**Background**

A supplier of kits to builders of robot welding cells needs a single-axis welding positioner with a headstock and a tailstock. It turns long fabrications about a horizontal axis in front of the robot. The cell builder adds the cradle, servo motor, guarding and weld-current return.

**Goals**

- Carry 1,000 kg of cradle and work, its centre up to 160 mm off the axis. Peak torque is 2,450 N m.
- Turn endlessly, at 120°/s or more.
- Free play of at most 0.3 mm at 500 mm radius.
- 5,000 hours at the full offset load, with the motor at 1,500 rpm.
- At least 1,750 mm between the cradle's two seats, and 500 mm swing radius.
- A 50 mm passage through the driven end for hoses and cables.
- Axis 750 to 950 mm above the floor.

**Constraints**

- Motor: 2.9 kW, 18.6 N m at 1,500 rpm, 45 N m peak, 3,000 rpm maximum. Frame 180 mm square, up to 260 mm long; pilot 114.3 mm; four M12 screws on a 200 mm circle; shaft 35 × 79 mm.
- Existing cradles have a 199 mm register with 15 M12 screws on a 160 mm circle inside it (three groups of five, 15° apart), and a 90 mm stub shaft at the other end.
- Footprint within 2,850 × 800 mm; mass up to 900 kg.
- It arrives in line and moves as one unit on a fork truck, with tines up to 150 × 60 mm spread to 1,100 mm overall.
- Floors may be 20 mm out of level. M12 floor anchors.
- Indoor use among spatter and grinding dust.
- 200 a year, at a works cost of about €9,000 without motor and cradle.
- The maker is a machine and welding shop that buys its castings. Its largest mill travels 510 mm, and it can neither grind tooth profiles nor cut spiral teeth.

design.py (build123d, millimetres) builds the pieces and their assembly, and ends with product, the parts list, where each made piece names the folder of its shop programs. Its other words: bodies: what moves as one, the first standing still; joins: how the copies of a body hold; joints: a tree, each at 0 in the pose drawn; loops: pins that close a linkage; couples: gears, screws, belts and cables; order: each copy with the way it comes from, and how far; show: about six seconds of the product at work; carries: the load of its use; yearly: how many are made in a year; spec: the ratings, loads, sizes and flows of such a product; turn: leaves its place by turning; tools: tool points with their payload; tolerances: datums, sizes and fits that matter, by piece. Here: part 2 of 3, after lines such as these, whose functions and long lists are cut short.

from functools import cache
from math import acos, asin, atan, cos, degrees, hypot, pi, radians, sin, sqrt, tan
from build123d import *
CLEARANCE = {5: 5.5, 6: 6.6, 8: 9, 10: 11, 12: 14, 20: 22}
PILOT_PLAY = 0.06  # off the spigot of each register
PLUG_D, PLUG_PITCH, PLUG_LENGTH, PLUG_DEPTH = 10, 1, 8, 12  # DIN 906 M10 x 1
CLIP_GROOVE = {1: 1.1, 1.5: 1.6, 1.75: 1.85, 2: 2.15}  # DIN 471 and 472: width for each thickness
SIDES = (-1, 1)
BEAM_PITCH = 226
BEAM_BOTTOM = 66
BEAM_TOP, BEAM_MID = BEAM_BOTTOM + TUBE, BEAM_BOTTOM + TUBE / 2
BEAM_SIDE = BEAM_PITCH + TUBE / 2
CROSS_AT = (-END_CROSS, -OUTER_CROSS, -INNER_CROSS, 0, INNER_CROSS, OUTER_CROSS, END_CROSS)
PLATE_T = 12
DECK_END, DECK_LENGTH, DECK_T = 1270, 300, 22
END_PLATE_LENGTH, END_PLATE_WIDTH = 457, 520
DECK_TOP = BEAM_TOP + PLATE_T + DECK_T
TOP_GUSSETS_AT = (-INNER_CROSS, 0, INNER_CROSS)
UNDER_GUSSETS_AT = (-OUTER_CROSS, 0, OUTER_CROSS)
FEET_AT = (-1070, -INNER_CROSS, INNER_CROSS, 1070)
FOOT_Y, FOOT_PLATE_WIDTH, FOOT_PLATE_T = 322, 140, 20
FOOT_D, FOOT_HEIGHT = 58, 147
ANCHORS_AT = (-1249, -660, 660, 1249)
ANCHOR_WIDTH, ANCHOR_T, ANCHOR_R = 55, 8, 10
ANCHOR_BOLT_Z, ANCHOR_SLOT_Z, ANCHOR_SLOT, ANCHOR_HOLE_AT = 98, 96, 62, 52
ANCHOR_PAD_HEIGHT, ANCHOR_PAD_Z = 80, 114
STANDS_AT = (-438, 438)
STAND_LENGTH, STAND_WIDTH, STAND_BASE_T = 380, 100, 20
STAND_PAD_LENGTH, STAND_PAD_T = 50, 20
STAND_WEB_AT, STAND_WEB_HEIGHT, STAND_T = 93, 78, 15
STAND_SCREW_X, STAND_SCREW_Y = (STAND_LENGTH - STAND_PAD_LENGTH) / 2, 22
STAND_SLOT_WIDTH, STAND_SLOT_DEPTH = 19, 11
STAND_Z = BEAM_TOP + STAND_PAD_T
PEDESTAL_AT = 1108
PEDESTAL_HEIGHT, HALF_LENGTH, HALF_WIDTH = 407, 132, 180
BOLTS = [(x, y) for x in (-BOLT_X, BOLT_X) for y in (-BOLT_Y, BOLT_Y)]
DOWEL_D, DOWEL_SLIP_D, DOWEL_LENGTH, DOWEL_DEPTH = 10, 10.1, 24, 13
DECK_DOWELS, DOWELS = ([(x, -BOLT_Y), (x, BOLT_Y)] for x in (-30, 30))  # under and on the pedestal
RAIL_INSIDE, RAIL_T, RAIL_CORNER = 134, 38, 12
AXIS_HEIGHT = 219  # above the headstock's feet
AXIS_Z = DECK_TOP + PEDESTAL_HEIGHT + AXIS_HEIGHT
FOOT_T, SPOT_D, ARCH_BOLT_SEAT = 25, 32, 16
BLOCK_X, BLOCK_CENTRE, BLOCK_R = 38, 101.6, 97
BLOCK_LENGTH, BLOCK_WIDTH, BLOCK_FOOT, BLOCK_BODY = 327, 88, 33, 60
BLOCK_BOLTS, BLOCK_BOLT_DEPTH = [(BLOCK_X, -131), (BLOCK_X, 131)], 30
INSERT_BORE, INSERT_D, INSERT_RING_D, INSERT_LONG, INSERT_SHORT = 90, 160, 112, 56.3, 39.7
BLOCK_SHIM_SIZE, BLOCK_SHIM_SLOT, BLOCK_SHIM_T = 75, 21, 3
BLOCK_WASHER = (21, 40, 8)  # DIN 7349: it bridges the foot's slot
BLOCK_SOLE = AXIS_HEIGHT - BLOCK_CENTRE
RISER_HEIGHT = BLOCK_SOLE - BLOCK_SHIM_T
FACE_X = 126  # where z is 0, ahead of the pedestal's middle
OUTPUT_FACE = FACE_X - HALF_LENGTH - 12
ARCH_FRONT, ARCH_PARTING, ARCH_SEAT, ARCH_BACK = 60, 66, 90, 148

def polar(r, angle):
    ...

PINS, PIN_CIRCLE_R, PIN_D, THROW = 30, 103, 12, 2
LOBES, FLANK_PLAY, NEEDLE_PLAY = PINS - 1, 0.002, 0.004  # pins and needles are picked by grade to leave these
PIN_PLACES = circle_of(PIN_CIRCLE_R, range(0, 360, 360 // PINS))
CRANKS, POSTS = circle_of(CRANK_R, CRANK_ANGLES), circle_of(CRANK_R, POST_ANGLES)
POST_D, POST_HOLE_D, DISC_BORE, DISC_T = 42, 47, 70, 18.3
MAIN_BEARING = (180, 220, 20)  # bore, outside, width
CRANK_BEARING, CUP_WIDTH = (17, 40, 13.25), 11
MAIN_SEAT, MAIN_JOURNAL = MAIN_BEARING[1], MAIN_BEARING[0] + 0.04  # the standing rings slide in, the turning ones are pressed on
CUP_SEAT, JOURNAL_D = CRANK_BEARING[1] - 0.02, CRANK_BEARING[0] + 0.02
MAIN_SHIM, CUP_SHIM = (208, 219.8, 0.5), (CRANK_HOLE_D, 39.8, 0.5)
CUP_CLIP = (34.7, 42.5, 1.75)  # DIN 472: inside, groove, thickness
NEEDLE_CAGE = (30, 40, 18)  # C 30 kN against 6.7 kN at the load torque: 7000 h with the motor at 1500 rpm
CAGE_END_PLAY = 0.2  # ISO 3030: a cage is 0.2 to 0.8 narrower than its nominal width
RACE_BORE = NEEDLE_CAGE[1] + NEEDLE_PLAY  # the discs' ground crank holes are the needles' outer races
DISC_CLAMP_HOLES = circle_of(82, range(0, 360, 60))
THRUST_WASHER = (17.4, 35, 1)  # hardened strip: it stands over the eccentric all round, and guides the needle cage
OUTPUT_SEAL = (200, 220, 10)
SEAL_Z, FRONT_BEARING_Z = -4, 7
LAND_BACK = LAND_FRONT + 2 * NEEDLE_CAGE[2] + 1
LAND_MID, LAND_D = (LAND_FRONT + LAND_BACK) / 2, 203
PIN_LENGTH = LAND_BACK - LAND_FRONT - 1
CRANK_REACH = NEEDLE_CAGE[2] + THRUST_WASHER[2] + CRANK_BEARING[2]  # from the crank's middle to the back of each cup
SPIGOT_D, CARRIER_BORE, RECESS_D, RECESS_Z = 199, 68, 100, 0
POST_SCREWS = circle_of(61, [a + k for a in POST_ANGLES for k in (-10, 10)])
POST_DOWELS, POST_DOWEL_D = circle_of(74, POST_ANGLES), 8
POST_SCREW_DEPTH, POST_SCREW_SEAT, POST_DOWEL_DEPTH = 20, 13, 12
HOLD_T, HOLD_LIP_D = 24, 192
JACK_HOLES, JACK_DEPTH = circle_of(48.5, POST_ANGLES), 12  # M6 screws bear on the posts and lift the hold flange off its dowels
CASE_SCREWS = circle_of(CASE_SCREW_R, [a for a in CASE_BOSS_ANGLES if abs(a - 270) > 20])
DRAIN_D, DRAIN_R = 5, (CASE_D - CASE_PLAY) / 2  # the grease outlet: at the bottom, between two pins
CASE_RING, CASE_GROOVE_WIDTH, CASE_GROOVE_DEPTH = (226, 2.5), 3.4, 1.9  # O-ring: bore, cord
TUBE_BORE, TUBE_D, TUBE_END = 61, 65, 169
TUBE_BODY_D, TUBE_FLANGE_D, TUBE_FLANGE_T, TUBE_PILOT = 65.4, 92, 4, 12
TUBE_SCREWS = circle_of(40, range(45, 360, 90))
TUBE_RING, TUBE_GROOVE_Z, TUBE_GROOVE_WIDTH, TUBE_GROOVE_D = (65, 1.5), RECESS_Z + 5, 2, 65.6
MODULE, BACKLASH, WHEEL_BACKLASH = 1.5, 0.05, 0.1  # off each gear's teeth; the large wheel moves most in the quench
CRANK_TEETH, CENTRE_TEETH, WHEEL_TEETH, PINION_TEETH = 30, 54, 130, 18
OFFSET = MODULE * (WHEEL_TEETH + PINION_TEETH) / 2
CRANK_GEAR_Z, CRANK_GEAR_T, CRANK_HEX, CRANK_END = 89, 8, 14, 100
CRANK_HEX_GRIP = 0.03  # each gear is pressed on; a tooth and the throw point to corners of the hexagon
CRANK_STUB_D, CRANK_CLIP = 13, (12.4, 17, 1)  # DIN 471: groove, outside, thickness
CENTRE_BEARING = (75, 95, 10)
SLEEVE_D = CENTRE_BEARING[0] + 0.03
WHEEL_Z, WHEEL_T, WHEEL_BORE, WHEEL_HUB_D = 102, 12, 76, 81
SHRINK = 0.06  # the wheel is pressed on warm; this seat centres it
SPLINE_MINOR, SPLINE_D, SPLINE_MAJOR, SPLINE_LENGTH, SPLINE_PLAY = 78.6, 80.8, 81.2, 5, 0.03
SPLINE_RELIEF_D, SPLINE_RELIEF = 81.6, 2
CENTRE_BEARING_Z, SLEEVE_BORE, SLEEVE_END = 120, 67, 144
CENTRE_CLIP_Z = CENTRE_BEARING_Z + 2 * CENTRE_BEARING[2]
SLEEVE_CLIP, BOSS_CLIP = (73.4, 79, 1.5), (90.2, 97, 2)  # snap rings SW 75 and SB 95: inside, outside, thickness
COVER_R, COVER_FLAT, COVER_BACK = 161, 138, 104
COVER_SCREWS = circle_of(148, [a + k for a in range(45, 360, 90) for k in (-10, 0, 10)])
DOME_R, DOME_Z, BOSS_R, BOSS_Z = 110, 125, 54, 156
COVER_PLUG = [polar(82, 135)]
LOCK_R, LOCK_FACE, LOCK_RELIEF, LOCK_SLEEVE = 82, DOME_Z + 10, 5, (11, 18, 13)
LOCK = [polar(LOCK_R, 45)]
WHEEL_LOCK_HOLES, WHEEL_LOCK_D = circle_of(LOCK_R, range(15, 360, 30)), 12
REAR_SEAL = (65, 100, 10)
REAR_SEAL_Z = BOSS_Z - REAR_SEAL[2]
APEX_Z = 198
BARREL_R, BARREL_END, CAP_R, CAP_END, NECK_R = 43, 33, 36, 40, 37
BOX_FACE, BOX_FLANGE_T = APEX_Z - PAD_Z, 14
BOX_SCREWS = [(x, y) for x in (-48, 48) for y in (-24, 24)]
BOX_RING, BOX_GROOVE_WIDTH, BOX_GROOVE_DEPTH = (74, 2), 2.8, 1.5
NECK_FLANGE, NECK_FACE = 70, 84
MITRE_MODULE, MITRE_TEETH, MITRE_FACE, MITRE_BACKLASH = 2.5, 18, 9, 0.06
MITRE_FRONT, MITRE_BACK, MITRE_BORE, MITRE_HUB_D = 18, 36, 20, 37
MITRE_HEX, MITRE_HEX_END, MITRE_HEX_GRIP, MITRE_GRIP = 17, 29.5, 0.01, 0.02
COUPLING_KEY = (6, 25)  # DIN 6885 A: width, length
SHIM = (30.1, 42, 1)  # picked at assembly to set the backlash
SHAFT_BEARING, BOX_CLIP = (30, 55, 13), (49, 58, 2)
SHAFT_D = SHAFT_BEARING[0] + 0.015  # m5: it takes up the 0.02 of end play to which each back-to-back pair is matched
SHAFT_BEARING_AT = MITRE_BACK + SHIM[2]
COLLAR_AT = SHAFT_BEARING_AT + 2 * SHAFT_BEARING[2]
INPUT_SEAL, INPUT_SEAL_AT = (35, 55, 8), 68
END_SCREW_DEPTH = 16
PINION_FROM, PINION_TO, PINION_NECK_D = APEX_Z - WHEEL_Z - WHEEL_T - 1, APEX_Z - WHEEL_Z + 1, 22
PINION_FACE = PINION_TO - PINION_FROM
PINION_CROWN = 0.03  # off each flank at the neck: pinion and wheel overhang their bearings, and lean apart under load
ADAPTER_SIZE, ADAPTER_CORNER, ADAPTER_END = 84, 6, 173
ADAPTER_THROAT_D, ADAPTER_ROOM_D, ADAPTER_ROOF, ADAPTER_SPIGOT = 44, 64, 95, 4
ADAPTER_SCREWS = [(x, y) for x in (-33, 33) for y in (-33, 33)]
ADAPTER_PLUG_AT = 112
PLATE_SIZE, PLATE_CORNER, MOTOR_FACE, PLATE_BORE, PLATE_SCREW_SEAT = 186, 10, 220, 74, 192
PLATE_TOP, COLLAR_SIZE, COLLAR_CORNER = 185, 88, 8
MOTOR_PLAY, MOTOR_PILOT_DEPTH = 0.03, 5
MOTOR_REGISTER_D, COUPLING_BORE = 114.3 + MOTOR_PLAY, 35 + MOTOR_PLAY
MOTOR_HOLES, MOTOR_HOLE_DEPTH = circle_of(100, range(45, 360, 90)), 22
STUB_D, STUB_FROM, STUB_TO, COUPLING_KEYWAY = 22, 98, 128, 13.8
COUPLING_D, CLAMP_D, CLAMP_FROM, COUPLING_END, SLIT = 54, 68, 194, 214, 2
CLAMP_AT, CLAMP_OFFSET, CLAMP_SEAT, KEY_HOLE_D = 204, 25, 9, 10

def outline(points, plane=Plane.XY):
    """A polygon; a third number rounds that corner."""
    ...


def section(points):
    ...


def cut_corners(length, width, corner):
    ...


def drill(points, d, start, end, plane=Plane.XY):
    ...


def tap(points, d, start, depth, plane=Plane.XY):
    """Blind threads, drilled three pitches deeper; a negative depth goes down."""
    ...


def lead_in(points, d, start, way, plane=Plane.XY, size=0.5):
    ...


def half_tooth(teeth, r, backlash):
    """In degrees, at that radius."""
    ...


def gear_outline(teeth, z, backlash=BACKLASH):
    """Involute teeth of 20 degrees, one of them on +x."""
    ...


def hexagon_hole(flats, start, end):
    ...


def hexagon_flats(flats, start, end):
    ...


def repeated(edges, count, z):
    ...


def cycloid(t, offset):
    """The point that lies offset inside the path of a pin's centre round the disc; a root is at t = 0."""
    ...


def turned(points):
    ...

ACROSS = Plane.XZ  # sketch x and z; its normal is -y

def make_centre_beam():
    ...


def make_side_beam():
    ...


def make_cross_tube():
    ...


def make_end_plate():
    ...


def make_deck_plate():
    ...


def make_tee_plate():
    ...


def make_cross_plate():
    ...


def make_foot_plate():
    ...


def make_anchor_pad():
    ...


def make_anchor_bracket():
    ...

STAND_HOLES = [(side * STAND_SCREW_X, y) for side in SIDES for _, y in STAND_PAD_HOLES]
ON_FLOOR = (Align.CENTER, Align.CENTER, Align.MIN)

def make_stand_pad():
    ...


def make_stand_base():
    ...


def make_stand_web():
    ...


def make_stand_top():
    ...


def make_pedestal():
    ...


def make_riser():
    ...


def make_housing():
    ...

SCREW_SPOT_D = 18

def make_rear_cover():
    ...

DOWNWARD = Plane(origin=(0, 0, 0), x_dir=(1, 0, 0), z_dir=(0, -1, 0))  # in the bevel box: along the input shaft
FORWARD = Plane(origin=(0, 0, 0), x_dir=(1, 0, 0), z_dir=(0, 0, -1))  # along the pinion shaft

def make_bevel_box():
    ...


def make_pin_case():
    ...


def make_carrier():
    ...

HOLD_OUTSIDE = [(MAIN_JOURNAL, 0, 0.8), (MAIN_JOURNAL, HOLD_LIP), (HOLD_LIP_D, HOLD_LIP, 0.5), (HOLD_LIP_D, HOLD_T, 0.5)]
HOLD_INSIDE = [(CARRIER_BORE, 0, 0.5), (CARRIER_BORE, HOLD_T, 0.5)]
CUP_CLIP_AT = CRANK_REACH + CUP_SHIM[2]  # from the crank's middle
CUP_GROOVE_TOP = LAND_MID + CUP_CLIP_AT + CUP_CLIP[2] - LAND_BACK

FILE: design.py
def make_hold_flange():
    with BuildPart() as flange:
        revolve(section(HOLD_OUTSIDE + HOLD_INSIDE[::-1]), Axis.Z)
        drill(CRANKS, CUP_SEAT, 0, HOLD_T)
        lead_in(CRANKS, CUP_SEAT, HOLD_T, -1)
        drill(CRANKS, CUP_CLIP[1], CUP_GROOVE_TOP - CLIP_GROOVE[CUP_CLIP[2]], CUP_GROOVE_TOP)
        drill(JACK_HOLES, 6, 0, JACK_DEPTH)
        drill(JACK_HOLES, CLEARANCE[6], JACK_DEPTH, HOLD_T)
        drill(POST_SCREWS, CLEARANCE[10], 0, HOLD_T)
        drill(POST_SCREWS, SCREW_SPOT_D, POST_SCREW_SEAT, HOLD_T)
        drill(POST_DOWELS, POST_DOWEL_D, 0, HOLD_T)
        lead_in(POST_DOWELS, POST_DOWEL_D, 0, 1)
    return flange.part


def flat_ring(inside, outside, thickness):
    with BuildPart() as ring:
        with BuildSketch():
            Circle(outside / 2)
            Circle(inside / 2, mode=Mode.SUBTRACT)
        extrude(amount=thickness)
    return ring.part


def make_preload_shim():
    return flat_ring(*MAIN_SHIM)


def make_cup_shim():
    return flat_ring(*CUP_SHIM)


def make_thrust_washer():
    return flat_ring(*THRUST_WASHER)


def make_lock_sleeve():
    return flat_ring(*LOCK_SLEEVE)


# The discs are carburised to 60 HRC and press-quenched, and their faces and crank holes are ground.
# The lobes are ground last, within 0.003 and to Ra 0.2, both discs stacked on pins in the crank holes; that cut is sent out to a profile grinder
def make_cycloid_disc():
    """The second disc is the same piece, turned over."""
    with BuildPart() as disc:
        lobe = Edge.make_spline([cycloid(2 * pi / LOBES * (k / 32 - 0.5), PIN_D / 2 + FLANK_PLAY) for k in range(33)])
        extrude(repeated([lobe], LOBES, -DISC_T / 2), DISC_T)
        drill([(0, 0)], DISC_BORE, -DISC_T, DISC_T)
        drill(POSTS, POST_HOLE_D, -DISC_T, DISC_T)
        drill(CRANKS, RACE_BORE, -DISC_T, DISC_T)
        drill(DISC_CLAMP_HOLES, CLEARANCE[6], -DISC_T, DISC_T)
        for way in SIDES:
            lead_in(CRANKS, RACE_BORE, way * DISC_T / 2, -way)
    return disc.part


CRANK_GEAR_AT, CRANK_TOP = CRANK_GEAR_Z - LAND_MID, CRANK_END - LAND_MID
CRANK_CLIP_AT = CRANK_GEAR_AT + CRANK_GEAR_T


def crank_outside(middle):
    """The turned outline, from the crank's middle."""
    journal, cheek = JOURNAL_D, NEEDLE_CAGE[2]
    return [(journal, 0.5 - CRANK_REACH, 0.5), (journal, -cheek), (middle, -cheek), (middle, cheek), (journal, cheek), (journal, CRANK_REACH), (journal - 0.4, CRANK_REACH + 1),
            (journal - 0.4, CRANK_CLIP_AT), (CRANK_STUB_D, CRANK_CLIP_AT), (CRANK_STUB_D, CRANK_TOP, 0.3)]


def make_crankshaft():
    with BuildPart() as crank:
        shaft = [p for p in crank_outside(JOURNAL_D) if abs(p[1]) != NEEDLE_CAGE[2]]
        revolve(section([(0, shaft[0][1]), *shaft, (0, CRANK_TOP)]), Axis.Z)
        for way in SIDES:
            with Locations((-way * THROW, 0, way * NEEDLE_CAGE[2] / 2)):
                Cylinder(NEEDLE_CAGE[0] / 2, NEEDLE_CAGE[2])
        hexagon_flats(CRANK_HEX + CRANK_HEX_GRIP, CRANK_GEAR_AT, CRANK_CLIP_AT)
        revolve(section(groove(CRANK_CLIP[0], CRANK_STUB_D, CRANK_CLIP_AT, CLIP_GROOVE[CRANK_CLIP[2]])), Axis.Z, mode=Mode.SUBTRACT)
    return crank.part


def groove(bottom, top, z, width):
    return [(bottom, z), (top + 1, z), (top + 1, z + width), (bottom, z + width)]


def tip_d(teeth):
    return MODULE * (teeth + 2)


def make_crank_gear():
    with BuildPart() as gear:
        extrude(gear_outline(CRANK_TEETH, 0), CRANK_GEAR_T)
        hexagon_hole(CRANK_HEX, 0, CRANK_GEAR_T)
    return gear.part


SPLINE_END = WHEEL_Z + SPLINE_LENGTH
SLEEVE_OUTSIDE = [(tip_d(CENTRE_TEETH), CRANK_GEAR_Z), (tip_d(CENTRE_TEETH), WHEEL_Z), (SPLINE_D, WHEEL_Z), (SPLINE_D, SPLINE_END, 0.4),
                  (WHEEL_BORE + SHRINK, SPLINE_END), (WHEEL_BORE + SHRINK, CENTRE_BEARING_Z - 2), (SLEEVE_D, CENTRE_BEARING_Z - 0.5), (SLEEVE_D, SLEEVE_END, 0.5)]
SLEEVE_INSIDE = [(SLEEVE_BORE, CRANK_GEAR_Z, 0.5), (SLEEVE_BORE, SLEEVE_END, 0.5)]


def make_centre_pinion():
    with BuildPart() as sleeve:
        revolve(section([(WHEEL_BORE, CRANK_GEAR_Z), (WHEEL_BORE, SPLINE_END), *SLEEVE_OUTSIDE[4:], (0, SLEEVE_END), (0, CRANK_GEAR_Z)]), Axis.Z)
        extrude(gear_outline(CENTRE_TEETH, CRANK_GEAR_Z), SPLINE_END - CRANK_GEAR_Z)
        tips = tip_d(CENTRE_TEETH) + 1
        revolve(section([(tips, WHEEL_Z), *SLEEVE_OUTSIDE[2:4], (SPLINE_MINOR, SPLINE_END), (SPLINE_MINOR, SPLINE_END + 1), (tips, SPLINE_END + 1)]), Axis.Z, mode=Mode.SUBTRACT)
        drill([(0, 0)], SLEEVE_BORE, CRANK_GEAR_Z, SLEEVE_END)
        lead_in([(0, 0)], SLEEVE_BORE, CRANK_GEAR_Z, 1)
        lead_in([(0, 0)], SLEEVE_BORE, SLEEVE_END, -1)
        revolve(section(groove(SLEEVE_CLIP[0], CENTRE_BEARING[0], CENTRE_CLIP_Z, CLIP_GROOVE[SLEEVE_CLIP[2]])), Axis.Z, mode=Mode.SUBTRACT)
    return sleeve.part


WHEEL_HUB = CENTRE_BEARING_Z - WHEEL_Z
WHEEL_OUTSIDE = [(tip_d(WHEEL_TEETH), 0), (tip_d(WHEEL_TEETH), WHEEL_T), (WHEEL_HUB_D, WHEEL_T), (WHEEL_HUB_D, WHEEL_HUB)]
WHEEL_SEAT = SPLINE_LENGTH + SPLINE_RELIEF
WHEEL_INSIDE = [(SPLINE_MINOR, 0, 0.3), (SPLINE_MINOR, WHEEL_SEAT), (WHEEL_BORE, WHEEL_SEAT, 0.5), (WHEEL_BORE, WHEEL_HUB)]
SPLINE_HOLE = [polar(d / 2, 360 * (k + 0.5) / CENTRE_TEETH + side * half_tooth(CENTRE_TEETH, d / 2, BACKLASH - 2 * SPLINE_PLAY))
               for k in range(CENTRE_TEETH) for side, d in ((-1, SPLINE_MINOR), (-1, SPLINE_MAJOR), (1, SPLINE_MAJOR), (1, SPLINE_MINOR))]


def make_centre_wheel():
    with BuildPart() as wheel:
        extrude(gear_outline(WHEEL_TEETH, 0, WHEEL_BACKLASH), WHEEL_T)
        Cylinder(WHEEL_HUB_D / 2, WHEEL_HUB, align=ON_FLOOR)
        revolve(section([(0, 0), (SPLINE_MINOR + 2, 0), *WHEEL_INSIDE, (0, WHEEL_HUB)]), Axis.Z, mode=Mode.SUBTRACT)
        drill([(0, 0)], SPLINE_RELIEF_D, SPLINE_LENGTH, WHEEL_SEAT)
        extrude(outline(SPLINE_HOLE), SPLINE_LENGTH, mode=Mode.SUBTRACT)
        drill(WHEEL_LOCK_HOLES, WHEEL_LOCK_D, 0, WHEEL_T)
    return wheel.part


TUBE_FRONT, TUBE_LAND = RECESS_Z - TUBE_FLANGE_T, REAR_SEAL_Z - 4
TUBE_OUTSIDE = [(TUBE_FLANGE_D, TUBE_FRONT, 0.5), (TUBE_FLANGE_D, RECESS_Z), (CARRIER_BORE - PILOT_PLAY, RECESS_Z), (CARRIER_BORE - PILOT_PLAY, RECESS_Z + TUBE_PILOT),
                (TUBE_BODY_D, RECESS_Z + TUBE_PILOT + 3), (TUBE_BODY_D, TUBE_LAND - 1), (TUBE_D, TUBE_LAND), (TUBE_D, TUBE_END - 2), (TUBE_D - 1.2, TUBE_END)]
TUBE_INSIDE = [(TUBE_BORE, TUBE_FRONT, 1), (TUBE_BORE, TUBE_END, 0.4)]


def make_centre_tube():
    with BuildPart() as tube:
        revolve(section(TUBE_OUTSIDE + TUBE_INSIDE[::-1]), Axis.Z)
        revolve(section(groove(TUBE_GROOVE_D, CARRIER_BORE, TUBE_GROOVE_Z, TUBE_GROOVE_WIDTH)), Axis.Z, mode=Mode.SUBTRACT)
        drill(TUBE_SCREWS, CLEARANCE[5], TUBE_FRONT, RECESS_Z)
    return tube.part


# ================================================================ right-angle input: z from the apex along each shaft
MITRE_CONE = MITRE_MODULE * MITRE_TEETH / sqrt(2)
MITRE_TIP, MITRE_ROOT = pi / 4 + atan(MITRE_MODULE / MITRE_CONE), pi / 4 - atan(1.4 * MITRE_MODULE / MITRE_CONE)
MITRE_BASE = asin(sin(pi / 4) * cos(radians(20)))


def on_back_cone(distance, angle):
    """Diameter and z of the point at that cone angle, on the cone square to the pitch line at that distance."""
    slant = distance / cos(angle - pi / 4)
    return 2 * slant * sin(angle), slant * cos(angle)


def mitre_gap(angle):
    """Half a tooth gap at that cone angle, in radians about the axis: a spherical involute."""
    def roll(cone):
        cone = max(cone, MITRE_BASE)
        return acos(cos(cone) / cos(MITRE_BASE)) / sin(MITRE_BASE) - acos(min(tan(MITRE_BASE) / tan(cone), 1))
    return (pi / 2 + MITRE_BACKLASH / MITRE_MODULE) / MITRE_TEETH + roll(angle) - roll(pi / 4)


MITRE_TOE, MITRE_CROWN = on_back_cone(MITRE_CONE - MITRE_FACE, MITRE_TIP), on_back_cone(MITRE_CONE, MITRE_TIP)
MITRE_HEEL = (MITRE_HUB_D, MITRE_CROWN[1] + (MITRE_CROWN[0] - MITRE_HUB_D) / 2)
MITRE_DISH = (MITRE_TOE[0] - 2 * (MITRE_FRONT - MITRE_TOE[1]), MITRE_FRONT)
MITRE_OUTSIDE = [MITRE_TOE, MITRE_CROWN, MITRE_HEEL, (MITRE_HUB_D, MITRE_BACK, 0.5)]
MITRE_INSIDE = [MITRE_DISH, (MITRE_HEX - 0.2, MITRE_FRONT), (MITRE_HEX - 0.2, MITRE_HEX_END), (MITRE_BORE, MITRE_HEX_END), (MITRE_BORE, MITRE_BACK, 0.6)]


def make_mitre_gear():
    def gap(z):
        cones = [MITRE_BASE + (MITRE_TIP + 0.01 - MITRE_BASE) * (k / 5) ** 1.5 for k in range(6)]
        left, right = ([polar(z * tan(c), 180 / MITRE_TEETH + side * degrees(mitre_gap(c))) for c in (MITRE_ROOT, *cones)] for side in SIDES)
        with BuildSketch(Plane.XY.offset(z)) as sketch:
            with BuildLine():
                Polyline(left[1], left[0], right[0], right[1])
                Spline(left[1:])
                Spline(right[1:])
                Polyline(left[-1], polar(1.5 * z, 180 / MITRE_TEETH), right[-1])
            make_face()
        return sketch.sketch

    with BuildPart() as gear:
        revolve(section(MITRE_OUTSIDE + MITRE_INSIDE[::-1]), Axis.Z)
        space = loft([gap(MITRE_TOE[1] - 1), gap(MITRE_HEEL[1] - 0.5)], ruled=True, mode=Mode.PRIVATE)
        with PolarLocations(0, MITRE_TEETH):
            add(space, mode=Mode.SUBTRACT)
        hexagon_hole(MITRE_HEX, MITRE_FRONT, MITRE_HEX_END)
    return gear.part


KEYWAY_PLAY, SLIP = 0.03, 0.03


def keyway(width, reach, start, end):
    with Locations((reach / 2, 0, (start + end) / 2)):
        Box(reach, width + KEYWAY_PLAY, end - start, mode=Mode.SUBTRACT)


def key_floor(key, shaft):
    """DIN 6885: the seat is 3.5 deep for a 6 mm key."""
    return shaft / 2 - key[0] / 2 - 0.5


def key_seat(key, shaft, z):
    with BuildSketch(Plane.YZ.offset(key_floor(key, shaft))) as seat:
        with Locations((0, z)):
            SlotOverall(key[1], key[0], rotation=90)
    extrude(seat.sketch, key[0], mode=Mode.SUBTRACT)


SHAFT_TOP, NOSE_D, NOSE_FLATS, NOSE_FLATS_END = MITRE_FRONT + 0.5, MITRE_BORE + MITRE_GRIP, MITRE_HEX + MITRE_HEX_GRIP, MITRE_HEX_END + 0.5
SHAFT_HEAD = [(NOSE_D, SHAFT_TOP, 1.7), (NOSE_D, SHAFT_BEARING_AT - 0.5), (SHAFT_D, SHAFT_BEARING_AT - 0.5, 0.3), (SHAFT_D, COLLAR_AT), (INPUT_SEAL[0], COLLAR_AT, 0.5)]
PINION_SHAFT = [*SHAFT_HEAD, (INPUT_SEAL[0], COLLAR_AT + 4), (PINION_NECK_D, COLLAR_AT + 4), (PINION_NECK_D, PINION_FROM), (tip_d(PINION_TEETH), PINION_FROM), (tip_d(PINION_TEETH), PINION_TO)]
INPUT_SHAFT = [*SHAFT_HEAD, (INPUT_SEAL[0], STUB_FROM - 3), (INPUT_SEAL[0] - 2, STUB_FROM), (STUB_D - SLIP, STUB_FROM), (STUB_D - SLIP, STUB_TO - 1, 0.5)]
COUPLING_KEY_AT = (STUB_FROM + STUB_TO) / 2


def pinion_backlash(z):
    """The crown is a parabola from the teeth's free end."""
    return BACKLASH + 2 * PINION_CROWN * ((PINION_TO - z) / PINION_FACE) ** 2


def make_pinion_shaft():
    with BuildPart() as shaft:
        revolve(section([(0, SHAFT_TOP), *PINION_SHAFT[:-2], (0, PINION_FROM)]), Axis.Z)
        loft([gear_outline(PINION_TEETH, z, pinion_backlash(z)) for z in (PINION_FROM, PINION_FROM + PINION_FACE / 2, PINION_TO)])
        hexagon_flats(NOSE_FLATS, SHAFT_TOP, NOSE_FLATS_END)
        tap([(0, 0)], 6, SHAFT_TOP, END_SCREW_DEPTH)
    return shaft.part


def make_input_shaft():
    with BuildPart() as shaft:
        revolve(section([(0, SHAFT_TOP), *INPUT_SHAFT, (0, STUB_TO - 1)]), Axis.Z)
        hexagon_flats(NOSE_FLATS, SHAFT_TOP, NOSE_FLATS_END)
        key_seat(COUPLING_KEY, STUB_D, COUPLING_KEY_AT)
        tap([(0, 0)], 6, SHAFT_TOP, END_SCREW_DEPTH)
        tap([(0, 0)], 8, STUB_TO - 1, -END_SCREW_DEPTH - 2)
    return shaft.part


COUPLING_OUTSIDE = [(COUPLING_D, STUB_FROM, 1), (COUPLING_D, CLAMP_FROM), (CLAMP_D, CLAMP_FROM, 0.5), (CLAMP_D, COUPLING_END, 0.5)]
COUPLING_INSIDE = [(STUB_D, STUB_FROM, 0.6), (STUB_D, STUB_TO), (COUPLING_BORE, STUB_TO), (COUPLING_BORE, COUPLING_END, 0.8)]
CLAMP_HOLE = [(CLAMP_OFFSET, CLAMP_AT)]


def make_coupling():
    with BuildPart() as coupling:
        revolve(section(COUPLING_OUTSIDE + COUPLING_INSIDE[::-1]), Axis.Z)
        keyway(COUPLING_KEY[0], COUPLING_KEYWAY, STUB_FROM, STUB_TO)
        with Locations((0, 0, CLAMP_FROM - SLIT)):
            Box(CLAMP_D, CLAMP_D, SLIT, align=(Align.MIN, Align.CENTER, Align.MIN), mode=Mode.SUBTRACT)
            Box(CLAMP_D, SLIT, CLAMP_D, align=(Align.MIN, Align.CENTER, Align.MIN), mode=Mode.SUBTRACT)
        with BuildSketch(ACROSS.offset(-CLAMP_SEAT)):
            with Locations(CLAMP_HOLE[0]):
                SlotCenterPoint((CLAMP_OFFSET / 2, 0), (0, 0), 14)
        extrude(amount=-CLAMP_D, mode=Mode.SUBTRACT)
        drill(CLAMP_HOLE, CLEARANCE[8], 0, -CLAMP_SEAT, ACROSS)
        drill(CLAMP_HOLE, 8, 0, CLAMP_D, ACROSS)
    return coupling.part


ADAPTER_TOP, ADAPTER_BOTTOM = NECK_FACE - ADAPTER_SPIGOT, ADAPTER_END + ADAPTER_SPIGOT


def adapter_outside(middle):
    top, bottom = SHAFT_BEARING[1] - PILOT_PLAY, PLATE_BORE - PILOT_PLAY
    return [(top, ADAPTER_TOP, 0.5), (top, NECK_FACE), (middle, NECK_FACE), (middle, ADAPTER_END), (bottom, ADAPTER_END), (bottom, ADAPTER_BOTTOM, 0.5)]


ADAPTER_INSIDE = [(ADAPTER_THROAT_D, ADAPTER_TOP, 0.5), (ADAPTER_THROAT_D, ADAPTER_ROOF), (ADAPTER_ROOM_D, ADAPTER_ROOF), (ADAPTER_ROOM_D, ADAPTER_BOTTOM, 0.5)]


def make_adapter():
    with BuildPart() as adapter:
        revolve(section(adapter_outside(2 * ADAPTER_SIZE) + ADAPTER_INSIDE[::-1]), Axis.Z)
        with BuildSketch(Plane.XY.offset(ADAPTER_TOP)):
            RectangleRounded(ADAPTER_SIZE, ADAPTER_SIZE, ADAPTER_CORNER)
        extrude(amount=ADAPTER_BOTTOM - ADAPTER_TOP, mode=Mode.INTERSECT)
        drill(ADAPTER_SCREWS, CLEARANCE[8], NECK_FACE, ADAPTER_END)
        drill([(0, ADAPTER_PLUG_AT)], PLUG_D, 0, -ADAPTER_SIZE, ACROSS)
    return adapter.part


MOTOR_PLATE = cut_corners(PLATE_SIZE, PLATE_SIZE, PLATE_CORNER)


def make_motor_plate():
    with BuildPart() as plate:
        extrude(outline(MOTOR_PLATE, Plane.XY.offset(PLATE_TOP)), MOTOR_FACE - PLATE_TOP)
        with BuildSketch(Plane.XY.offset(ADAPTER_END)):
            RectangleRounded(COLLAR_SIZE, COLLAR_SIZE, COLLAR_CORNER)
        extrude(amount=PLATE_TOP - ADAPTER_END)
        drill([(0, 0)], PLATE_BORE, ADAPTER_END, MOTOR_FACE)
        drill([(0, 0)], MOTOR_REGISTER_D, MOTOR_FACE - MOTOR_PILOT_DEPTH, MOTOR_FACE)
        lead_in([(0, 0)], MOTOR_REGISTER_D, MOTOR_FACE, -1)
        drill(ADAPTER_SCREWS, CLEARANCE[8], ADAPTER_END, MOTOR_FACE)
        drill(ADAPTER_SCREWS, 14, PLATE_SCREW_SEAT, MOTOR_FACE)
        tap(MOTOR_HOLES, 12, MOTOR_FACE, -MOTOR_HOLE_DEPTH)
        drill(CLAMP_HOLE, KEY_HOLE_D, 0, -PLATE_SIZE, ACROSS)  # for the clamp screw's key
    return plate.part


# ================================================================ bought parts
CAP_HEAD = {5: (8.5, 4), 6: (10, 5), 8: (13, 6), 10: (16, 8), 12: (18, 10), 20: (30, 17)}  # ISO 4762: head, key


def socket(key, z, depth):
    hexagon_hole(key, z - depth, z)


def make_cap_screw(d, length):
    head, key = CAP_HEAD[d]
    with BuildPart() as screw:
        revolve(section([(0, -length), (d, -length, 0.6), (d, 0), (head, 0), (head, d, d / 10), (0, d)]), Axis.Z)
        socket(key, d, 0.55 * d)
    return screw.part


def make_plug():
    with BuildPart() as plug:
        revolve(section([(0, -PLUG_LENGTH), (PLUG_D, -PLUG_LENGTH, 0.6), (PLUG_D, 0), (0, 0)]), Axis.Z)
        socket(5, 0, 3.9)
    return plug.part


def make_ring(inside, outside, width, edge=0):
    """Washers, shims, cages and plain rings."""
    size = (edge,) if edge else ()
    return turned([(inside, 0, *size), (outside, 0, *size), (outside, width, *size), (inside, width, *size)])


def make_clip(inside, outside, width):
    with BuildPart() as clip:
        revolve(section([(inside, 0), (outside, 0), (outside, width), (inside, width)]), Axis.Z, 335)
    return clip.part


def make_inner_ring(bore, outside, width):
    rim = bore + 0.32 * (outside - bore)
    return turned([(bore, 0, 0.5), (rim, 0), (rim, width), (bore, width, 0.5)])


def make_outer_ring(bore, outside, width):
    """With the room of the balls or rollers, set back from both faces."""
    cage, race = bore + 0.32 * (outside - bore) + 0.1, bore + 0.68 * (outside - bore)
    return turned([(cage, 0.5), (race, 0.5), (race, 0), (outside, 0, 0.5), (outside, width, 0.5), (race, width), (race, width - 0.5), (cage, width - 0.5)])


def make_lip_seal(shaft, outside, width):
    """Its main lip points to +z, toward the grease, and its dust lip the other way; its rubber rim is 0.3 over the bore."""
    outside += 0.3
    return turned([(shaft - 0.1, 0.6), (shaft + 3, 0), (outside, 0, 0.5), (outside, width, 0.5), (outside - 4, width), (outside - 4, 2), (shaft + 5, 2), (shaft + 4, width - 1),
                   (shaft + 1.5, width - 1), (shaft - 0.4, width - 2.2), (shaft + 2, 2)])


def make_o_ring(bore, cord):
    with BuildPart() as ring:
        Torus((bore + cord) / 2, cord / 2)
    return ring.part


def make_pin(d, length, edge):
    return turned([(0, 0), (d, 0, edge), (d, length, edge), (0, length)])


def make_ring_pin_set():
    """The pins are matched to the case and the discs, and are issued as one set."""
    with BuildPart() as pins:
        with Locations(*[(x, y, LAND_MID - PIN_LENGTH / 2) for x, y in PIN_PLACES]):
            add(make_pin(PIN_D, PIN_LENGTH, 0.5))
    return pins.part


def make_key(width, length):
    with BuildPart() as key:
        with BuildSketch(Plane.YZ):
            SlotOverall(length, width, rotation=90)
        extrude(amount=width)
    return key.part


def make_block_shim():
    with BuildPart() as shim:
        with BuildSketch():
            RectangleRounded(BLOCK_SHIM_SIZE, BLOCK_SHIM_SIZE, 5)
            SlotCenterPoint((BLOCK_SHIM_SIZE / 2, 0), (0, 0), BLOCK_SHIM_SLOT, mode=Mode.SUBTRACT)
        extrude(amount=BLOCK_SHIM_T)
    return shim.part


def make_lock_nut():
    with BuildPart() as nut:
        with BuildSketch():
            RegularPolygon(12, 6, major_radius=False)
        extrude(amount=8)
        revolve(section([(16, 0), (24, 0), (27.8, 1.5), (27.8, 6.5), (24, 8), (16, 8)]), Axis.Z, mode=Mode.INTERSECT)
    return nut.part


def make_levelling_foot():
    with BuildPart() as foot:
        revolve(section([(0, 0), (FOOT_D, 0, 1), (FOOT_D, 8), (30, 20), (16, 20), (16, FOOT_HEIGHT, 1), (0, FOOT_HEIGHT)]), Axis.Z)
        with BuildSketch(Plane.XY.offset(20)):
            RegularPolygon(9.5, 6, major_radius=False)
        extrude(amount=8)
    return foot.part


def make_pillow_block():
    """About the bearing's centre, with the shaft along x."""
    sole, top = -BLOCK_CENTRE, BLOCK_FOOT - BLOCK_CENTRE
    with BuildPart() as block:
        with BuildSketch(Plane.YZ):
            with BuildLine():
                Polyline(polar(BLOCK_R, 175), (-BLOCK_R - 7, top - 1), (BLOCK_R + 7, top - 1), polar(BLOCK_R, 5))
                ThreePointArc(polar(BLOCK_R, 5), (0, BLOCK_R), polar(BLOCK_R, 175))
            make_face()
        extrude(amount=BLOCK_BODY / 2, both=True)
        fillet(block.edges().filter_by(lambda e: abs(e.center().X) > 1 and e.center().Z > top), 8)
        with BuildSketch(Plane.XY.offset(sole)):
            RectangleRounded(BLOCK_WIDTH, BLOCK_LENGTH, 18)
            with GridLocations(0, BLOCK_BOLTS[1][1] - BLOCK_BOLTS[0][1], 1, 2):
                SlotOverall(30, 27, rotation=90, mode=Mode.SUBTRACT)
        extrude(amount=BLOCK_FOOT)
        fillet([e for e in block.faces().filter_by(Plane.XY).filter_by(lambda f: abs(f.center().Z - top) < 0.01).edges() if abs(e.center().X) > 35 or abs(e.center().Y) > 150], 4)
        with Locations((0, 0, sole)):
            Box(BLOCK_WIDTH, 120, 5, align=ON_FLOOR, mode=Mode.SUBTRACT)
        drill([(0, 0)], INSERT_D, -BLOCK_WIDTH, BLOCK_WIDTH, Plane.YZ)
    return block.part


def make_insert_outer():
    return turned([(138, -26), (INSERT_D, -26), (INSERT_D, 26), (138, 26)])


def make_insert_inner():
    """The long end, with its two set screws, is toward +z; the flingers turn with the ring."""
    with BuildPart() as ring:
        revolve(section([(INSERT_BORE, -INSERT_SHORT, 2), (INSERT_RING_D, -INSERT_SHORT, 1), (INSERT_RING_D, -28), (137.9, -27), (137.9, 27), (INSERT_RING_D, 28), (INSERT_RING_D, INSERT_LONG, 1), (INSERT_BORE, INSERT_LONG, 2)]), Axis.Z)
        for angle in (30, 150):
            screw = Plane(origin=(0, 0, INSERT_LONG - 14), z_dir=(*polar(1, angle), 0))
            with BuildSketch(screw.offset(INSERT_RING_D / 2)):
                Circle(6)
            extrude(amount=-1.5, mode=Mode.SUBTRACT)
            with BuildSketch(screw.offset(INSERT_RING_D / 2)):
                RegularPolygon(3, 6, major_radius=False)
            extrude(amount=-6, mode=Mode.SUBTRACT)
    return ring.part


# ================================================================ assembly
PEDESTAL_TOP = Pos(0, 0, PEDESTAL_HEIGHT)
HEAD_END, TAIL_END = Pos(-PEDESTAL_AT, 0, DECK_TOP), Pos(PEDESTAL_AT, 0, DECK_TOP) * Rot(0, 0, 180)
ENDS = (HEAD_END, TAIL_END)
HEAD = Location(Plane(origin=(FACE_X - PEDESTAL_AT, 0, AXIS_Z), x_dir=(0, -1, 0), z_dir=(-1, 0, 0)))
BOX = HEAD * Pos(0, -OFFSET, APEX_Z)
PINION, INPUT = BOX * Location(FORWARD), BOX * Location(DOWNWARD)
SHAFTS = (PINION, INPUT)
CRANK_AXES = [HEAD * Pos(x, y, LAND_MID) for x, y in CRANKS]
DISCS = [HEAD * Rot(0, 90 + 90 * way, 0) * Pos(THROW, 0, -way * LAND_MID - DISC_T / 2 - 0.05) for way in SIDES]
TAIL = TAIL_END * PEDESTAL_TOP * Pos(BLOCK_X, 0, AXIS_HEIGHT)
INSERT = TAIL * Location(Plane.YZ)
FLIP = Rot(180, 0, 0)
MITRE_TURN = (Rot(0, 0, 90), Rot(0, 0, 0))  # a tooth of the first gear stands in a gap of the second


def both_sides(stations, y, z):
    """Places along both long sides, with -y outward."""
    return [Pos(x, side * y, z) * Rot(0, 0, 90 + 90 * side) for side in SIDES for x in stations]


def at(frame, points, z):
    return [frame * Pos(x, y, z) for x, y in points]

STANDS = [Pos(x, side * BEAM_PITCH, STAND_Z) for side in SIDES for x in STANDS_AT]
ANCHORS = both_sides(ANCHORS_AT, BEAM_SIDE + PLATE_T, 0)
OUTWARD = Rot(90, 0, 0)

if __name__ == "__main__":
    side_beam, cross_tube, end_plate, deck_plate = make_side_beam(), make_cross_tube(), make_end_plate(), make_deck_plate()
    tee_plate, cross_plate, foot_plate = make_tee_plate(), make_cross_plate(), make_foot_plate()
    anchor_pad, anchor_bracket, levelling_foot, lock_nut = make_anchor_pad(), make_anchor_bracket(), make_levelling_foot(), make_lock_nut()
    stand_pad, stand_base, stand_web, stand_top = make_stand_pad(), make_stand_base(), make_stand_web(), make_stand_top()
    pedestal, disc, crankshaft, crank_gear, mitre_gear = make_pedestal(), make_cycloid_disc(), make_crankshaft(), make_crank_gear(), make_mitre_gear()
    m20x60, m12x35, m10x30, m8x120, m8x25, m6x16, m5x12 = (make_cap_screw(*size) for size in ((20, 60), (12, 35), (10, 30), (8, 120), (8, 25), (6, 16), (5, 12)))
    m20x70, m20x50, m10x25, m8x20 = (make_cap_screw(*size) for size in ((20, 70), (20, 50), (10, 25), (8, 20)))
    washer_12, washer_20, end_washer, shim = make_ring(13, 24, 2.5), make_ring(*BLOCK_WASHER), make_ring(6.6, 22, 2), make_ring(*SHIM)
    dowel, post_dowel, plug, cup_shim = make_pin(DOWEL_D, DOWEL_LENGTH, 1), make_pin(POST_DOWEL_D, 28, 0.8), make_plug(), make_cup_shim()
    main_inner, main_outer = make_inner_ring(*MAIN_BEARING), make_outer_ring(*MAIN_BEARING)
    crank_cone, crank_cup = make_inner_ring(*CRANK_BEARING), make_outer_ring(*CRANK_BEARING[:2], CUP_WIDTH)
    centre_inner, centre_outer = make_inner_ring(*CENTRE_BEARING), make_outer_ring(*CENTRE_BEARING)
    shaft_inner, shaft_outer = make_inner_ring(*SHAFT_BEARING), make_outer_ring(*SHAFT_BEARING)
    cage, thrust_washer, crank_clip, box_clip, cup_clip = make_ring(*NEEDLE_CAGE[:2], NEEDLE_CAGE[2] - CAGE_END_PLAY, 0.3), make_thrust_washer(), make_clip(*CRANK_CLIP), make_clip(*BOX_CLIP), make_clip(*CUP_CLIP)
    block_shim = make_block_shim()

    main_bearings = [HEAD * Pos(0, 0, z) for z in (FRONT_BEARING_Z, LAND_BACK + MAIN_SHIM[2])]
    crank_bearings = [axis * Pos(0, 0, z) for z in (-CRANK_REACH, CRANK_REACH - CRANK_BEARING[2]) for axis in CRANK_AXES]
    centre_bearings = [HEAD * Pos(0, 0, CENTRE_BEARING_Z + k * CENTRE_BEARING[2]) for k in (0, 1)]
    shaft_bearings = [shaft * Pos(0, 0, SHAFT_BEARING_AT + k * SHAFT_BEARING[2]) for shaft in SHAFTS for k in (0, 1)]
    mitres = [shaft * turn for shaft, turn in zip(SHAFTS, MITRE_TURN)]
    plugs = [*[place * FLIP for place in at(HEAD, CRANKS, OUTPUT_FACE + 0.5)], *at(HEAD, COVER_PLUG, DOME_Z), BOX * Pos(0, 0, CAP_END), INPUT * Pos(0, ADAPTER_SIZE / 2, ADAPTER_PLUG_AT) * Rot(-90, 0, 0),
             HEAD * Pos(0, 0.5 - DRAIN_R, LAND_MID) * OUTWARD]

    assembly = Compound(children=[
        Pos(0, 0, BEAM_MID) * make_centre_beam(),  # Centre beam-1
        *[place * side_beam for place in both_sides([0], BEAM_PITCH, BEAM_MID)],  # Side beam
        *[place * cross_tube for place in both_sides(CROSS_AT, BEAM_PITCH / 2, BEAM_MID)],  # Cross tube
        *[end * Pos(0, 0, -DECK_T - PLATE_T) * end_plate for end in ENDS],  # End plate
        *[end * Pos(0, 0, -DECK_T) * deck_plate for end in ENDS],  # Deck plate
        *[place * tee_plate for place in both_sides(TOP_GUSSETS_AT, END_PLATE_WIDTH / 2, BEAM_TOP) + both_sides(UNDER_GUSSETS_AT, END_PLATE_WIDTH / 2, BEAM_BOTTOM - PLATE_T)],  # Tee plate
        *[Pos(x, 0, BEAM_TOP) * cross_plate for x in TOP_GUSSETS_AT],  # Cross plate
        *[place * foot_plate for place in both_sides(FEET_AT, FOOT_Y, BEAM_BOTTOM - FOOT_PLATE_T)],  # Foot plate
        *[place * levelling_foot for place in both_sides(FEET_AT, FOOT_Y, 0)],  # Levelling foot
        *[place * lock_nut for place in both_sides(FEET_AT, FOOT_Y, BEAM_BOTTOM - FOOT_PLATE_T - 8)],  # Lock nut
        *[place * Pos(0, PLATE_T, ANCHOR_PAD_Z) * OUTWARD * anchor_pad for place in ANCHORS],  # Anchor pad
        *[place * anchor_bracket for place in ANCHORS],  # Anchor bracket
        *[place * Pos(0, -ANCHOR_T, ANCHOR_BOLT_Z) * OUTWARD * washer_12 for place in ANCHORS],  # Anchor washer
        *[place * Pos(0, -ANCHOR_T - 2.5, ANCHOR_BOLT_Z) * OUTWARD * m12x35 for place in ANCHORS],  # Anchor screw
        *[stand * Pos(side * STAND_SCREW_X, 0, -STAND_PAD_T) * stand_pad for stand in STANDS for side in SIDES],  # Stand pad
        *[stand * stand_base for stand in STANDS],  # Stand base
        *[stand * Pos(side * STAND_WEB_AT, 0, STAND_BASE_T) * stand_web for stand in STANDS for side in SIDES],  # Stand web
        *[stand * Pos(0, 0, STAND_BASE_T + STAND_WEB_HEIGHT) * stand_top for stand in STANDS],  # Stand top
        *[place * m10x25 for stand in STANDS for place in at(stand, STAND_HOLES, STAND_BASE_T - STAND_SLOT_DEPTH)],  # Stand screw
        *[end * pedestal for end in ENDS],  # Pedestal
        *[place * dowel for places, z in ((DECK_DOWELS, 0), (DOWELS, PEDESTAL_HEIGHT)) for end in ENDS for place in at(end, places, z - DOWEL_LENGTH / 2)],  # Dowel
        *[place * m20x60 for end in ENDS for place in at(end, BOLTS, RAIL_T)],  # Pedestal bolt
        *[place * m20x50 for place in at(HEAD_END * PEDESTAL_TOP, BOLTS, ARCH_BOLT_SEAT)],  # Housing bolt
        *[place * m20x60 for place in at(TAIL_END * PEDESTAL_TOP, BOLTS, FOOT_T)],  # Riser bolt
        TAIL_END * PEDESTAL_TOP * make_riser(),  # Riser-1
        *[place * block_shim for place in at(TAIL_END * PEDESTAL_TOP, BLOCK_BOLTS, RISER_HEIGHT)],  # Block shim
        TAIL * make_pillow_block(),  # Pillow block-1
        INSERT * make_insert_outer(),  # Tail bearing outer-1
        INSERT * make_insert_inner(),  # Tail bearing inner-1
        *[place * washer_20 for place in at(TAIL_END * PEDESTAL_TOP, BLOCK_BOLTS, BLOCK_SOLE + BLOCK_FOOT)],  # Block washer
        *[place * m20x70 for place in at(TAIL_END * PEDESTAL_TOP, BLOCK_BOLTS, BLOCK_SOLE + BLOCK_FOOT + BLOCK_WASHER[2])],  # Block bolt
        HEAD * make_housing(),  # Housing-1
        HEAD * make_rear_cover(),  # Rear cover-1
        HEAD * Pos(*LOCK[0], LOCK_FACE) * make_lock_sleeve(),  # Lock sleeve-1
        HEAD * Pos(*LOCK[0], LOCK_FACE + LOCK_SLEEVE[2]) * m10x30,  # Lock screw-1
        *[place * m10x30 for place in at(HEAD, COVER_SCREWS, COVER_BACK)],  # Cover screw
        *[place * m10x30 for place in at(HEAD, CASE_SCREWS, COVER_BACK)],  # Case screw
        HEAD * make_pin_case(),  # Pin case-1
        HEAD * Pos(0, 0, ARCH_SEAT - CASE_GROOVE_DEPTH / 2) * make_o_ring(*CASE_RING),  # Case O-ring-1
        HEAD * make_ring_pin_set(),  # Ring pin set-1
        HEAD * make_carrier(),  # Carrier-1
        HEAD * Pos(0, 0, LAND_BACK) * make_hold_flange(),  # Hold flange-1
        HEAD * Pos(0, 0, LAND_BACK) * make_preload_shim(),  # Preload shim-1
        *[axis * Pos(0, 0, CRANK_REACH) * cup_shim for axis in CRANK_AXES],  # Cup shim
        *[axis * Pos(0, 0, CUP_CLIP_AT) * cup_clip for axis in CRANK_AXES],  # Cup circlip
        *[place * m10x30 for place in at(HEAD, POST_SCREWS, LAND_BACK + POST_SCREW_SEAT)],  # Post screw, thread lock
        *[place * post_dowel for place in at(HEAD, POST_DOWELS, LAND_BACK - POST_DOWEL_DEPTH)],  # Post dowel
        *[place * main_inner for place in main_bearings],  # Main bearing inner
        *[place * main_outer for place in main_bearings],  # Main bearing outer
        HEAD * Pos(0, 0, SEAL_Z) * make_lip_seal(*OUTPUT_SEAL),  # Output seal-1
        *[place * disc for place in DISCS],  # Cycloid disc
        *[axis * crankshaft for axis in CRANK_AXES],  # Crankshaft
        *[axis * Pos(-way * THROW, 0, ((way - 1) * NEEDLE_CAGE[2] + CAGE_END_PLAY) / 2) * cage for way in SIDES for axis in CRANK_AXES],  # Needle cage
        *[axis * Pos(0, 0, z) * thrust_washer for z in (-NEEDLE_CAGE[2] - THRUST_WASHER[2], NEEDLE_CAGE[2]) for axis in CRANK_AXES],  # Thrust washer
        *[place * crank_cone for place in crank_bearings],  # Crank bearing cone
        *[axis * Pos(0, 0, z) * crank_cup for z in (-CRANK_REACH, CRANK_REACH - CUP_WIDTH) for axis in CRANK_AXES],  # Crank bearing cup
        *[axis * Pos(0, 0, CRANK_GEAR_AT) * crank_gear for axis in CRANK_AXES],  # Crank gear
        *[axis * Pos(0, 0, CRANK_CLIP_AT) * crank_clip for axis in CRANK_AXES],  # Crank circlip
        HEAD * Rot(0, 0, 90) * make_centre_pinion(),  # Centre pinion-1
        HEAD * Pos(0, 0, WHEEL_Z) * make_centre_wheel(),  # Centre wheel-1
        *[place * centre_inner for place in centre_bearings],  # Centre bearing inner
        *[place * centre_outer for place in centre_bearings],  # Centre bearing outer
        HEAD * Pos(0, 0, CENTRE_CLIP_Z) * make_clip(*SLEEVE_CLIP),  # Sleeve snap ring-1
        HEAD * Pos(0, 0, CENTRE_CLIP_Z) * make_clip(*BOSS_CLIP),  # Boss snap ring-1
        HEAD * make_centre_tube(),  # Centre tube-1
        HEAD * Pos(0, 0, TUBE_GROOVE_Z + TUBE_GROOVE_WIDTH / 2) * make_o_ring(*TUBE_RING),  # Tube O-ring-1
        *[place * FLIP * m5x12 for place in at(HEAD, TUBE_SCREWS, TUBE_FRONT)],  # Tube screw, thread lock
        HEAD * Pos(0, 0, BOSS_Z) * FLIP * make_lip_seal(*REAR_SEAL),  # Rear seal-1
        BOX * make_bevel_box(),  # Bevel box-1
        PINION * Pos(0, 0, BOX_FACE - BOX_GROOVE_DEPTH / 2) * make_o_ring(*BOX_RING),  # Box O-ring-1
        *[place * m8x25 for place in at(BOX, BOX_SCREWS, BOX_FLANGE_T - BOX_FACE)],  # Box screw
        mitres[0] * make_pinion_shaft(),  # Pinion shaft-1
        mitres[1] * make_input_shaft(),  # Input shaft-1
        *[place * mitre_gear for place in mitres],  # Mitre gear
        *[place * Pos(0, 0, MITRE_BACK) * shim for place in mitres],  # Shim
        *[place * Pos(0, 0, MITRE_FRONT) * FLIP * end_washer for place in mitres],  # End washer
        *[place * Pos(0, 0, MITRE_FRONT - 2) * FLIP * m6x16 for place in mitres],  # End screw, thread lock
        *[place * shaft_inner for place in shaft_bearings],  # Shaft bearing inner
        *[place * shaft_outer for place in shaft_bearings],  # Shaft bearing outer
        *[shaft * Pos(0, 0, COLLAR_AT) * box_clip for shaft in SHAFTS],  # Box circlip
        INPUT * Pos(0, 0, INPUT_SEAL_AT + INPUT_SEAL[2]) * FLIP * make_lip_seal(*INPUT_SEAL),  # Input seal-1
        mitres[1] * Pos(key_floor(COUPLING_KEY, STUB_D), 0, COUPLING_KEY_AT) * make_key(*COUPLING_KEY),  # Coupling key-1
        mitres[1] * make_coupling(),  # Coupling-1
        mitres[1] * Pos(0, 0, STUB_TO) * make_ring(9, 28, 3),  # Coupling washer-1
        mitres[1] * Pos(0, 0, STUB_TO + 3) * m8x20,  # Coupling screw, thread lock-1
        mitres[1] * Pos(CLAMP_OFFSET, CLAMP_SEAT, CLAMP_AT) * Rot(-90, 0, 0) * m8x25,  # Clamp screw-1
        INPUT * make_adapter(),  # Adapter-1
        INPUT * make_motor_plate(),  # Motor plate-1
        *[place * m8x120 for place in at(INPUT, ADAPTER_SCREWS, PLATE_SCREW_SEAT)],  # Adapter screw
        *[place * plug for place in plugs],  # Plug
    ])

WHITE, BLUE, BLACK = "#ececec paint", "#1478aa paint", "#262626 paint"


def made(material, finish):
    return {"material": material, "finish": finish}


def bought(name, finish="steel", **more):
    return {"bought": name, "finish": finish, **more}


def screw(size):
    return bought("ISO4762 " + size, "blackened steel")


def seal(size):
    return bought("rotary shaft seal with dust lip, DIN 3760 AS %dx%dx%d NBR" % size, "#3a2a26 rubber", material="rubber NBR")


def clip(name):
    return bought(name, "blackened steel", material="spring steel", flexible=True)


STRUCTURAL, IRON, GEAR_STEEL = "mild steel S235", "cast iron", "case-hardening steel 16MnCr5"
MADE = {
    **{name: made(STRUCTURAL, WHITE) for name in ("Centre beam", "Side beam", "Cross tube", "End plate", "Tee plate", "Cross plate", "Foot plate", "Anchor pad", "Anchor bracket", "Stand pad", "Stand base", "Stand web", "Stand top")},
    "Deck plate": made(STRUCTURAL, "steel"),  # its machined top is bare and its edges are white
    "Pedestal": made(IRON, BLUE),
    "Riser": made(IRON, BLUE),
    **{name: made(IRON, BLACK) for name in ("Housing", "Rear cover", "Bevel box")},
    "Pin case": made("alloy steel 42CrMo4", BLACK),
    **{name: made("steel C45", "steel") for name in ("Carrier", "Hold flange", "Centre tube", "Coupling", "Lock sleeve")},
    **{name: made(GEAR_STEEL, "steel") for name in ("Crankshaft", "Crank gear", "Centre pinion", "Centre wheel", "Pinion shaft", "Input shaft", "Mitre gear")},
    **{name: made("aluminium 6061-T6", BLACK) for name in ("Adapter", "Motor plate")},
    "Preload shim": made("spring steel", "steel"),
    "Cycloid disc": made(GEAR_STEEL, "steel"),
    **{name: made("spring steel", "steel") for name in ("Cup shim", "Thrust washer")},
}
BOUGHT = {
    "Levelling foot": bought("levelling foot M16 x 120, pad 58, 15 kN", WHITE, material=STRUCTURAL, threads=[{"male": True, "d": 16, "pitch": 2, "from": [0, 0, 28], "to": [0, 0, FOOT_HEIGHT]}]),
    "Lock nut": bought("ISO4035 M16", "zinc steel"),
    "Anchor washer": bought("ISO7089 M12", "zinc steel"),
    "Anchor screw": screw("M12x35"),
    "Stand screw": screw("M10x25"),
    "Dowel": bought("ISO2338 10x24"),
    "Pedestal bolt": screw("M20x60"),
    "Housing bolt": screw("M20x50"),
    "Riser bolt": screw("M20x60"),
    "Pillow block": bought("pillow block ball bearing UCP218", "#b4b4b4 paint", material=IRON),
    "Tail bearing outer": bought("pillow block ball bearing UCP218", "blackened steel", material="bearing steel 100Cr6"),
    "Tail bearing inner": bought("pillow block ball bearing UCP218", material="bearing steel 100Cr6"),
    "Block washer": bought("thick washer DIN 7349 M20 21x40x8, 200 HV", "blackened steel", material="steel C45"),
    "Block bolt": screw("M20x70"),
    "Block shim": bought("pre-cut slotted alignment shim 75x75x3", material="stainless steel 304"),
    "Cover screw": screw("M10x30"),
    "Case screw": screw("M10x30"),
    "Lock screw": screw("M10x30"),
    "Post screw, thread lock": screw("M10x30"),
    "Post dowel": bought("ISO2338 8x28"),
    "Case O-ring": bought("ORING %gx%g" % CASE_RING, "black rubber"),
    "Tube O-ring": bought("ORING %gx%g" % TUBE_RING, "black rubber"),
    "Box O-ring": bought("ORING %gx%g" % BOX_RING, "black rubber"),
    # Thirty separate rollers, picked in steps of 0.002 from 11.97 to 12 to suit the finished discs and the case, and put in one by one; they are listed as one piece
    "Ring pin set": bought("30 loose cylindrical rollers 12x36, hardened, ground and sorted to one grade", material="bearing steel 100Cr6"),
    **{f"Main bearing {ring}": bought("angular contact ball bearing K18020AR0 180x220x20", material="bearing steel 100Cr6") for ring in ("inner", "outer")},
    **{f"Crank bearing {ring}": bought("tapered roller bearing 30203 17x40x13.25", material="bearing steel 100Cr6") for ring in ("cone", "cup")},
    **{f"Centre bearing {ring}": bought("ball bearing 6815 75x95x10", material="bearing steel 100Cr6") for ring in ("inner", "outer")},
    **{f"Shaft bearing {ring}": bought("angular contact ball bearing 7006A DB 30x55x13, of a matched back-to-back pair", material="bearing steel 100Cr6") for ring in ("inner", "outer")},
    "Needle cage": bought("needle roller bearing cage K30x40x18, graded rollers", material="bearing steel 100Cr6"),
    "Output seal": seal(OUTPUT_SEAL),
    "Rear seal": seal(REAR_SEAL),
    "Input seal": seal(INPUT_SEAL),
    "Crank circlip": clip("circlip DIN 471 13x1"),
    "Sleeve snap ring": clip("snap ring circlip SW 75"),
    "Boss snap ring": clip("snap ring circlip SB 95"),
    "Box circlip": clip("circlip DIN 472 55x2"),
    "Tube screw, thread lock": screw("M5x12"),
    "Box screw": screw("M8x25"),
    "Cup circlip": clip("circlip DIN 472 40x1.75"),
    "Coupling key": bought("parallel key DIN 6885 A 6x6x25", material="steel C45"),
    "Shim": bought("shim ring DIN 988 30x42x1", material="spring steel"),
    "End washer": bought("washer DIN 440 M6", material=STRUCTURAL),
    "End screw, thread lock": screw("M6x16"),
    "Coupling washer": bought("washer DIN 440 M8", material=STRUCTURAL),
    "Coupling screw, thread lock": screw("M8x20"),
    "Clamp screw": screw("M8x25"),
    "Adapter screw": screw("M8x120"),
    "Plug": bought("taper screw plug DIN 906 M10x1, with thread sealant", "blackened steel", material=STRUCTURAL, threads=[{"male": True, "d": PLUG_D, "pitch": PLUG_PITCH, "from": [0, 0, 0], "to": [0, 0, -PLUG_LENGTH]}]),
}


def copies(name, *numbers):
    return [f"{name}-{n}" for n in numbers]


def all_of(name, count):
    return copies(name, *range(1, count + 1))


def joined(how, firsts, seconds):
    return [[a, b, how] for a, b in zip(firsts, seconds)]


def put(names, way, travel):
    return [{"put": names if isinstance(names, list) else [names], "from": list(way), "travel": travel}]


def one_by_one(names, way, travel):
    return [step for name in names for step in put(name, way, travel)]


def group(name, *steps):
    return [{"group": name, "steps": [step for some in steps for step in some]}]


def hinge(name, on, moves, place):
    plane = Plane(place)
    return {"name": name, "type": "hinge", "on": on, "moves": moves, "at": [round(v, 3) for v in plane.origin], "axis": [round(v) for v in plane.z_dir]}


def journal_and_seats(z):
    """The tolerances that carrier and hold flange share."""
    return [{"at": [MAIN_JOURNAL / 2, 0, z], "size": "h5", "ra": 0.8}, *[{"at": [x + CUP_SEAT / 2, y, z], "size": "H5", "position": 0.015} for x, y in CRANKS]]


def bearing(name, number):
    return [f"{name} {ring}-{number}" for ring in ("inner", "outer")]


ABOVE, BELOW, FRONT, REAR, NEAR, FAR = (0, 0, 1), (0, 0, -1), (1, 0, 0), (-1, 0, 0), (0, -1, 0), (0, 1, 0)
THREE = (1, 2, 3)

# MIG fillet and flare welds. The frame is welded in a fixture, stress-relieved at 600 C and straightened before it gets its decks.
# Both finished decks are then pinned and clamped face down to one straight beam, and stitch-welded on; no face is cut after that.
NEAR_AND_FAR = [f"Side beam-{k}" for k in (1, 2)]
WELDS = [
    *joined("weld", all_of("Cross tube", 14), ["Centre beam-1"] * 14),
    *[join for name, count in (("Cross tube", 14), ("Foot plate", 8), ("Anchor pad", 8), ("Stand pad", 8)) for join in joined("weld", all_of(name, count), sorted(NEAR_AND_FAR * (count // 2)))],
    *joined("weld", all_of("Tee plate", 12), sorted(NEAR_AND_FAR * 3) * 2),
    *joined("weld", all_of("Cross plate", 3), ["Centre beam-1"] * 3),
    *[[plate, beam, "weld"] for plate in all_of("End plate", 2) for beam in NEAR_AND_FAR],
    *joined("weld", all_of("Deck plate", 2), all_of("End plate", 2)),
    *[[f"Stand web-{2 * k - n}", f"Stand {part}-{k}", "weld"] for k in range(1, 5) for n in (0, 1) for part in ("base", "top")],
]
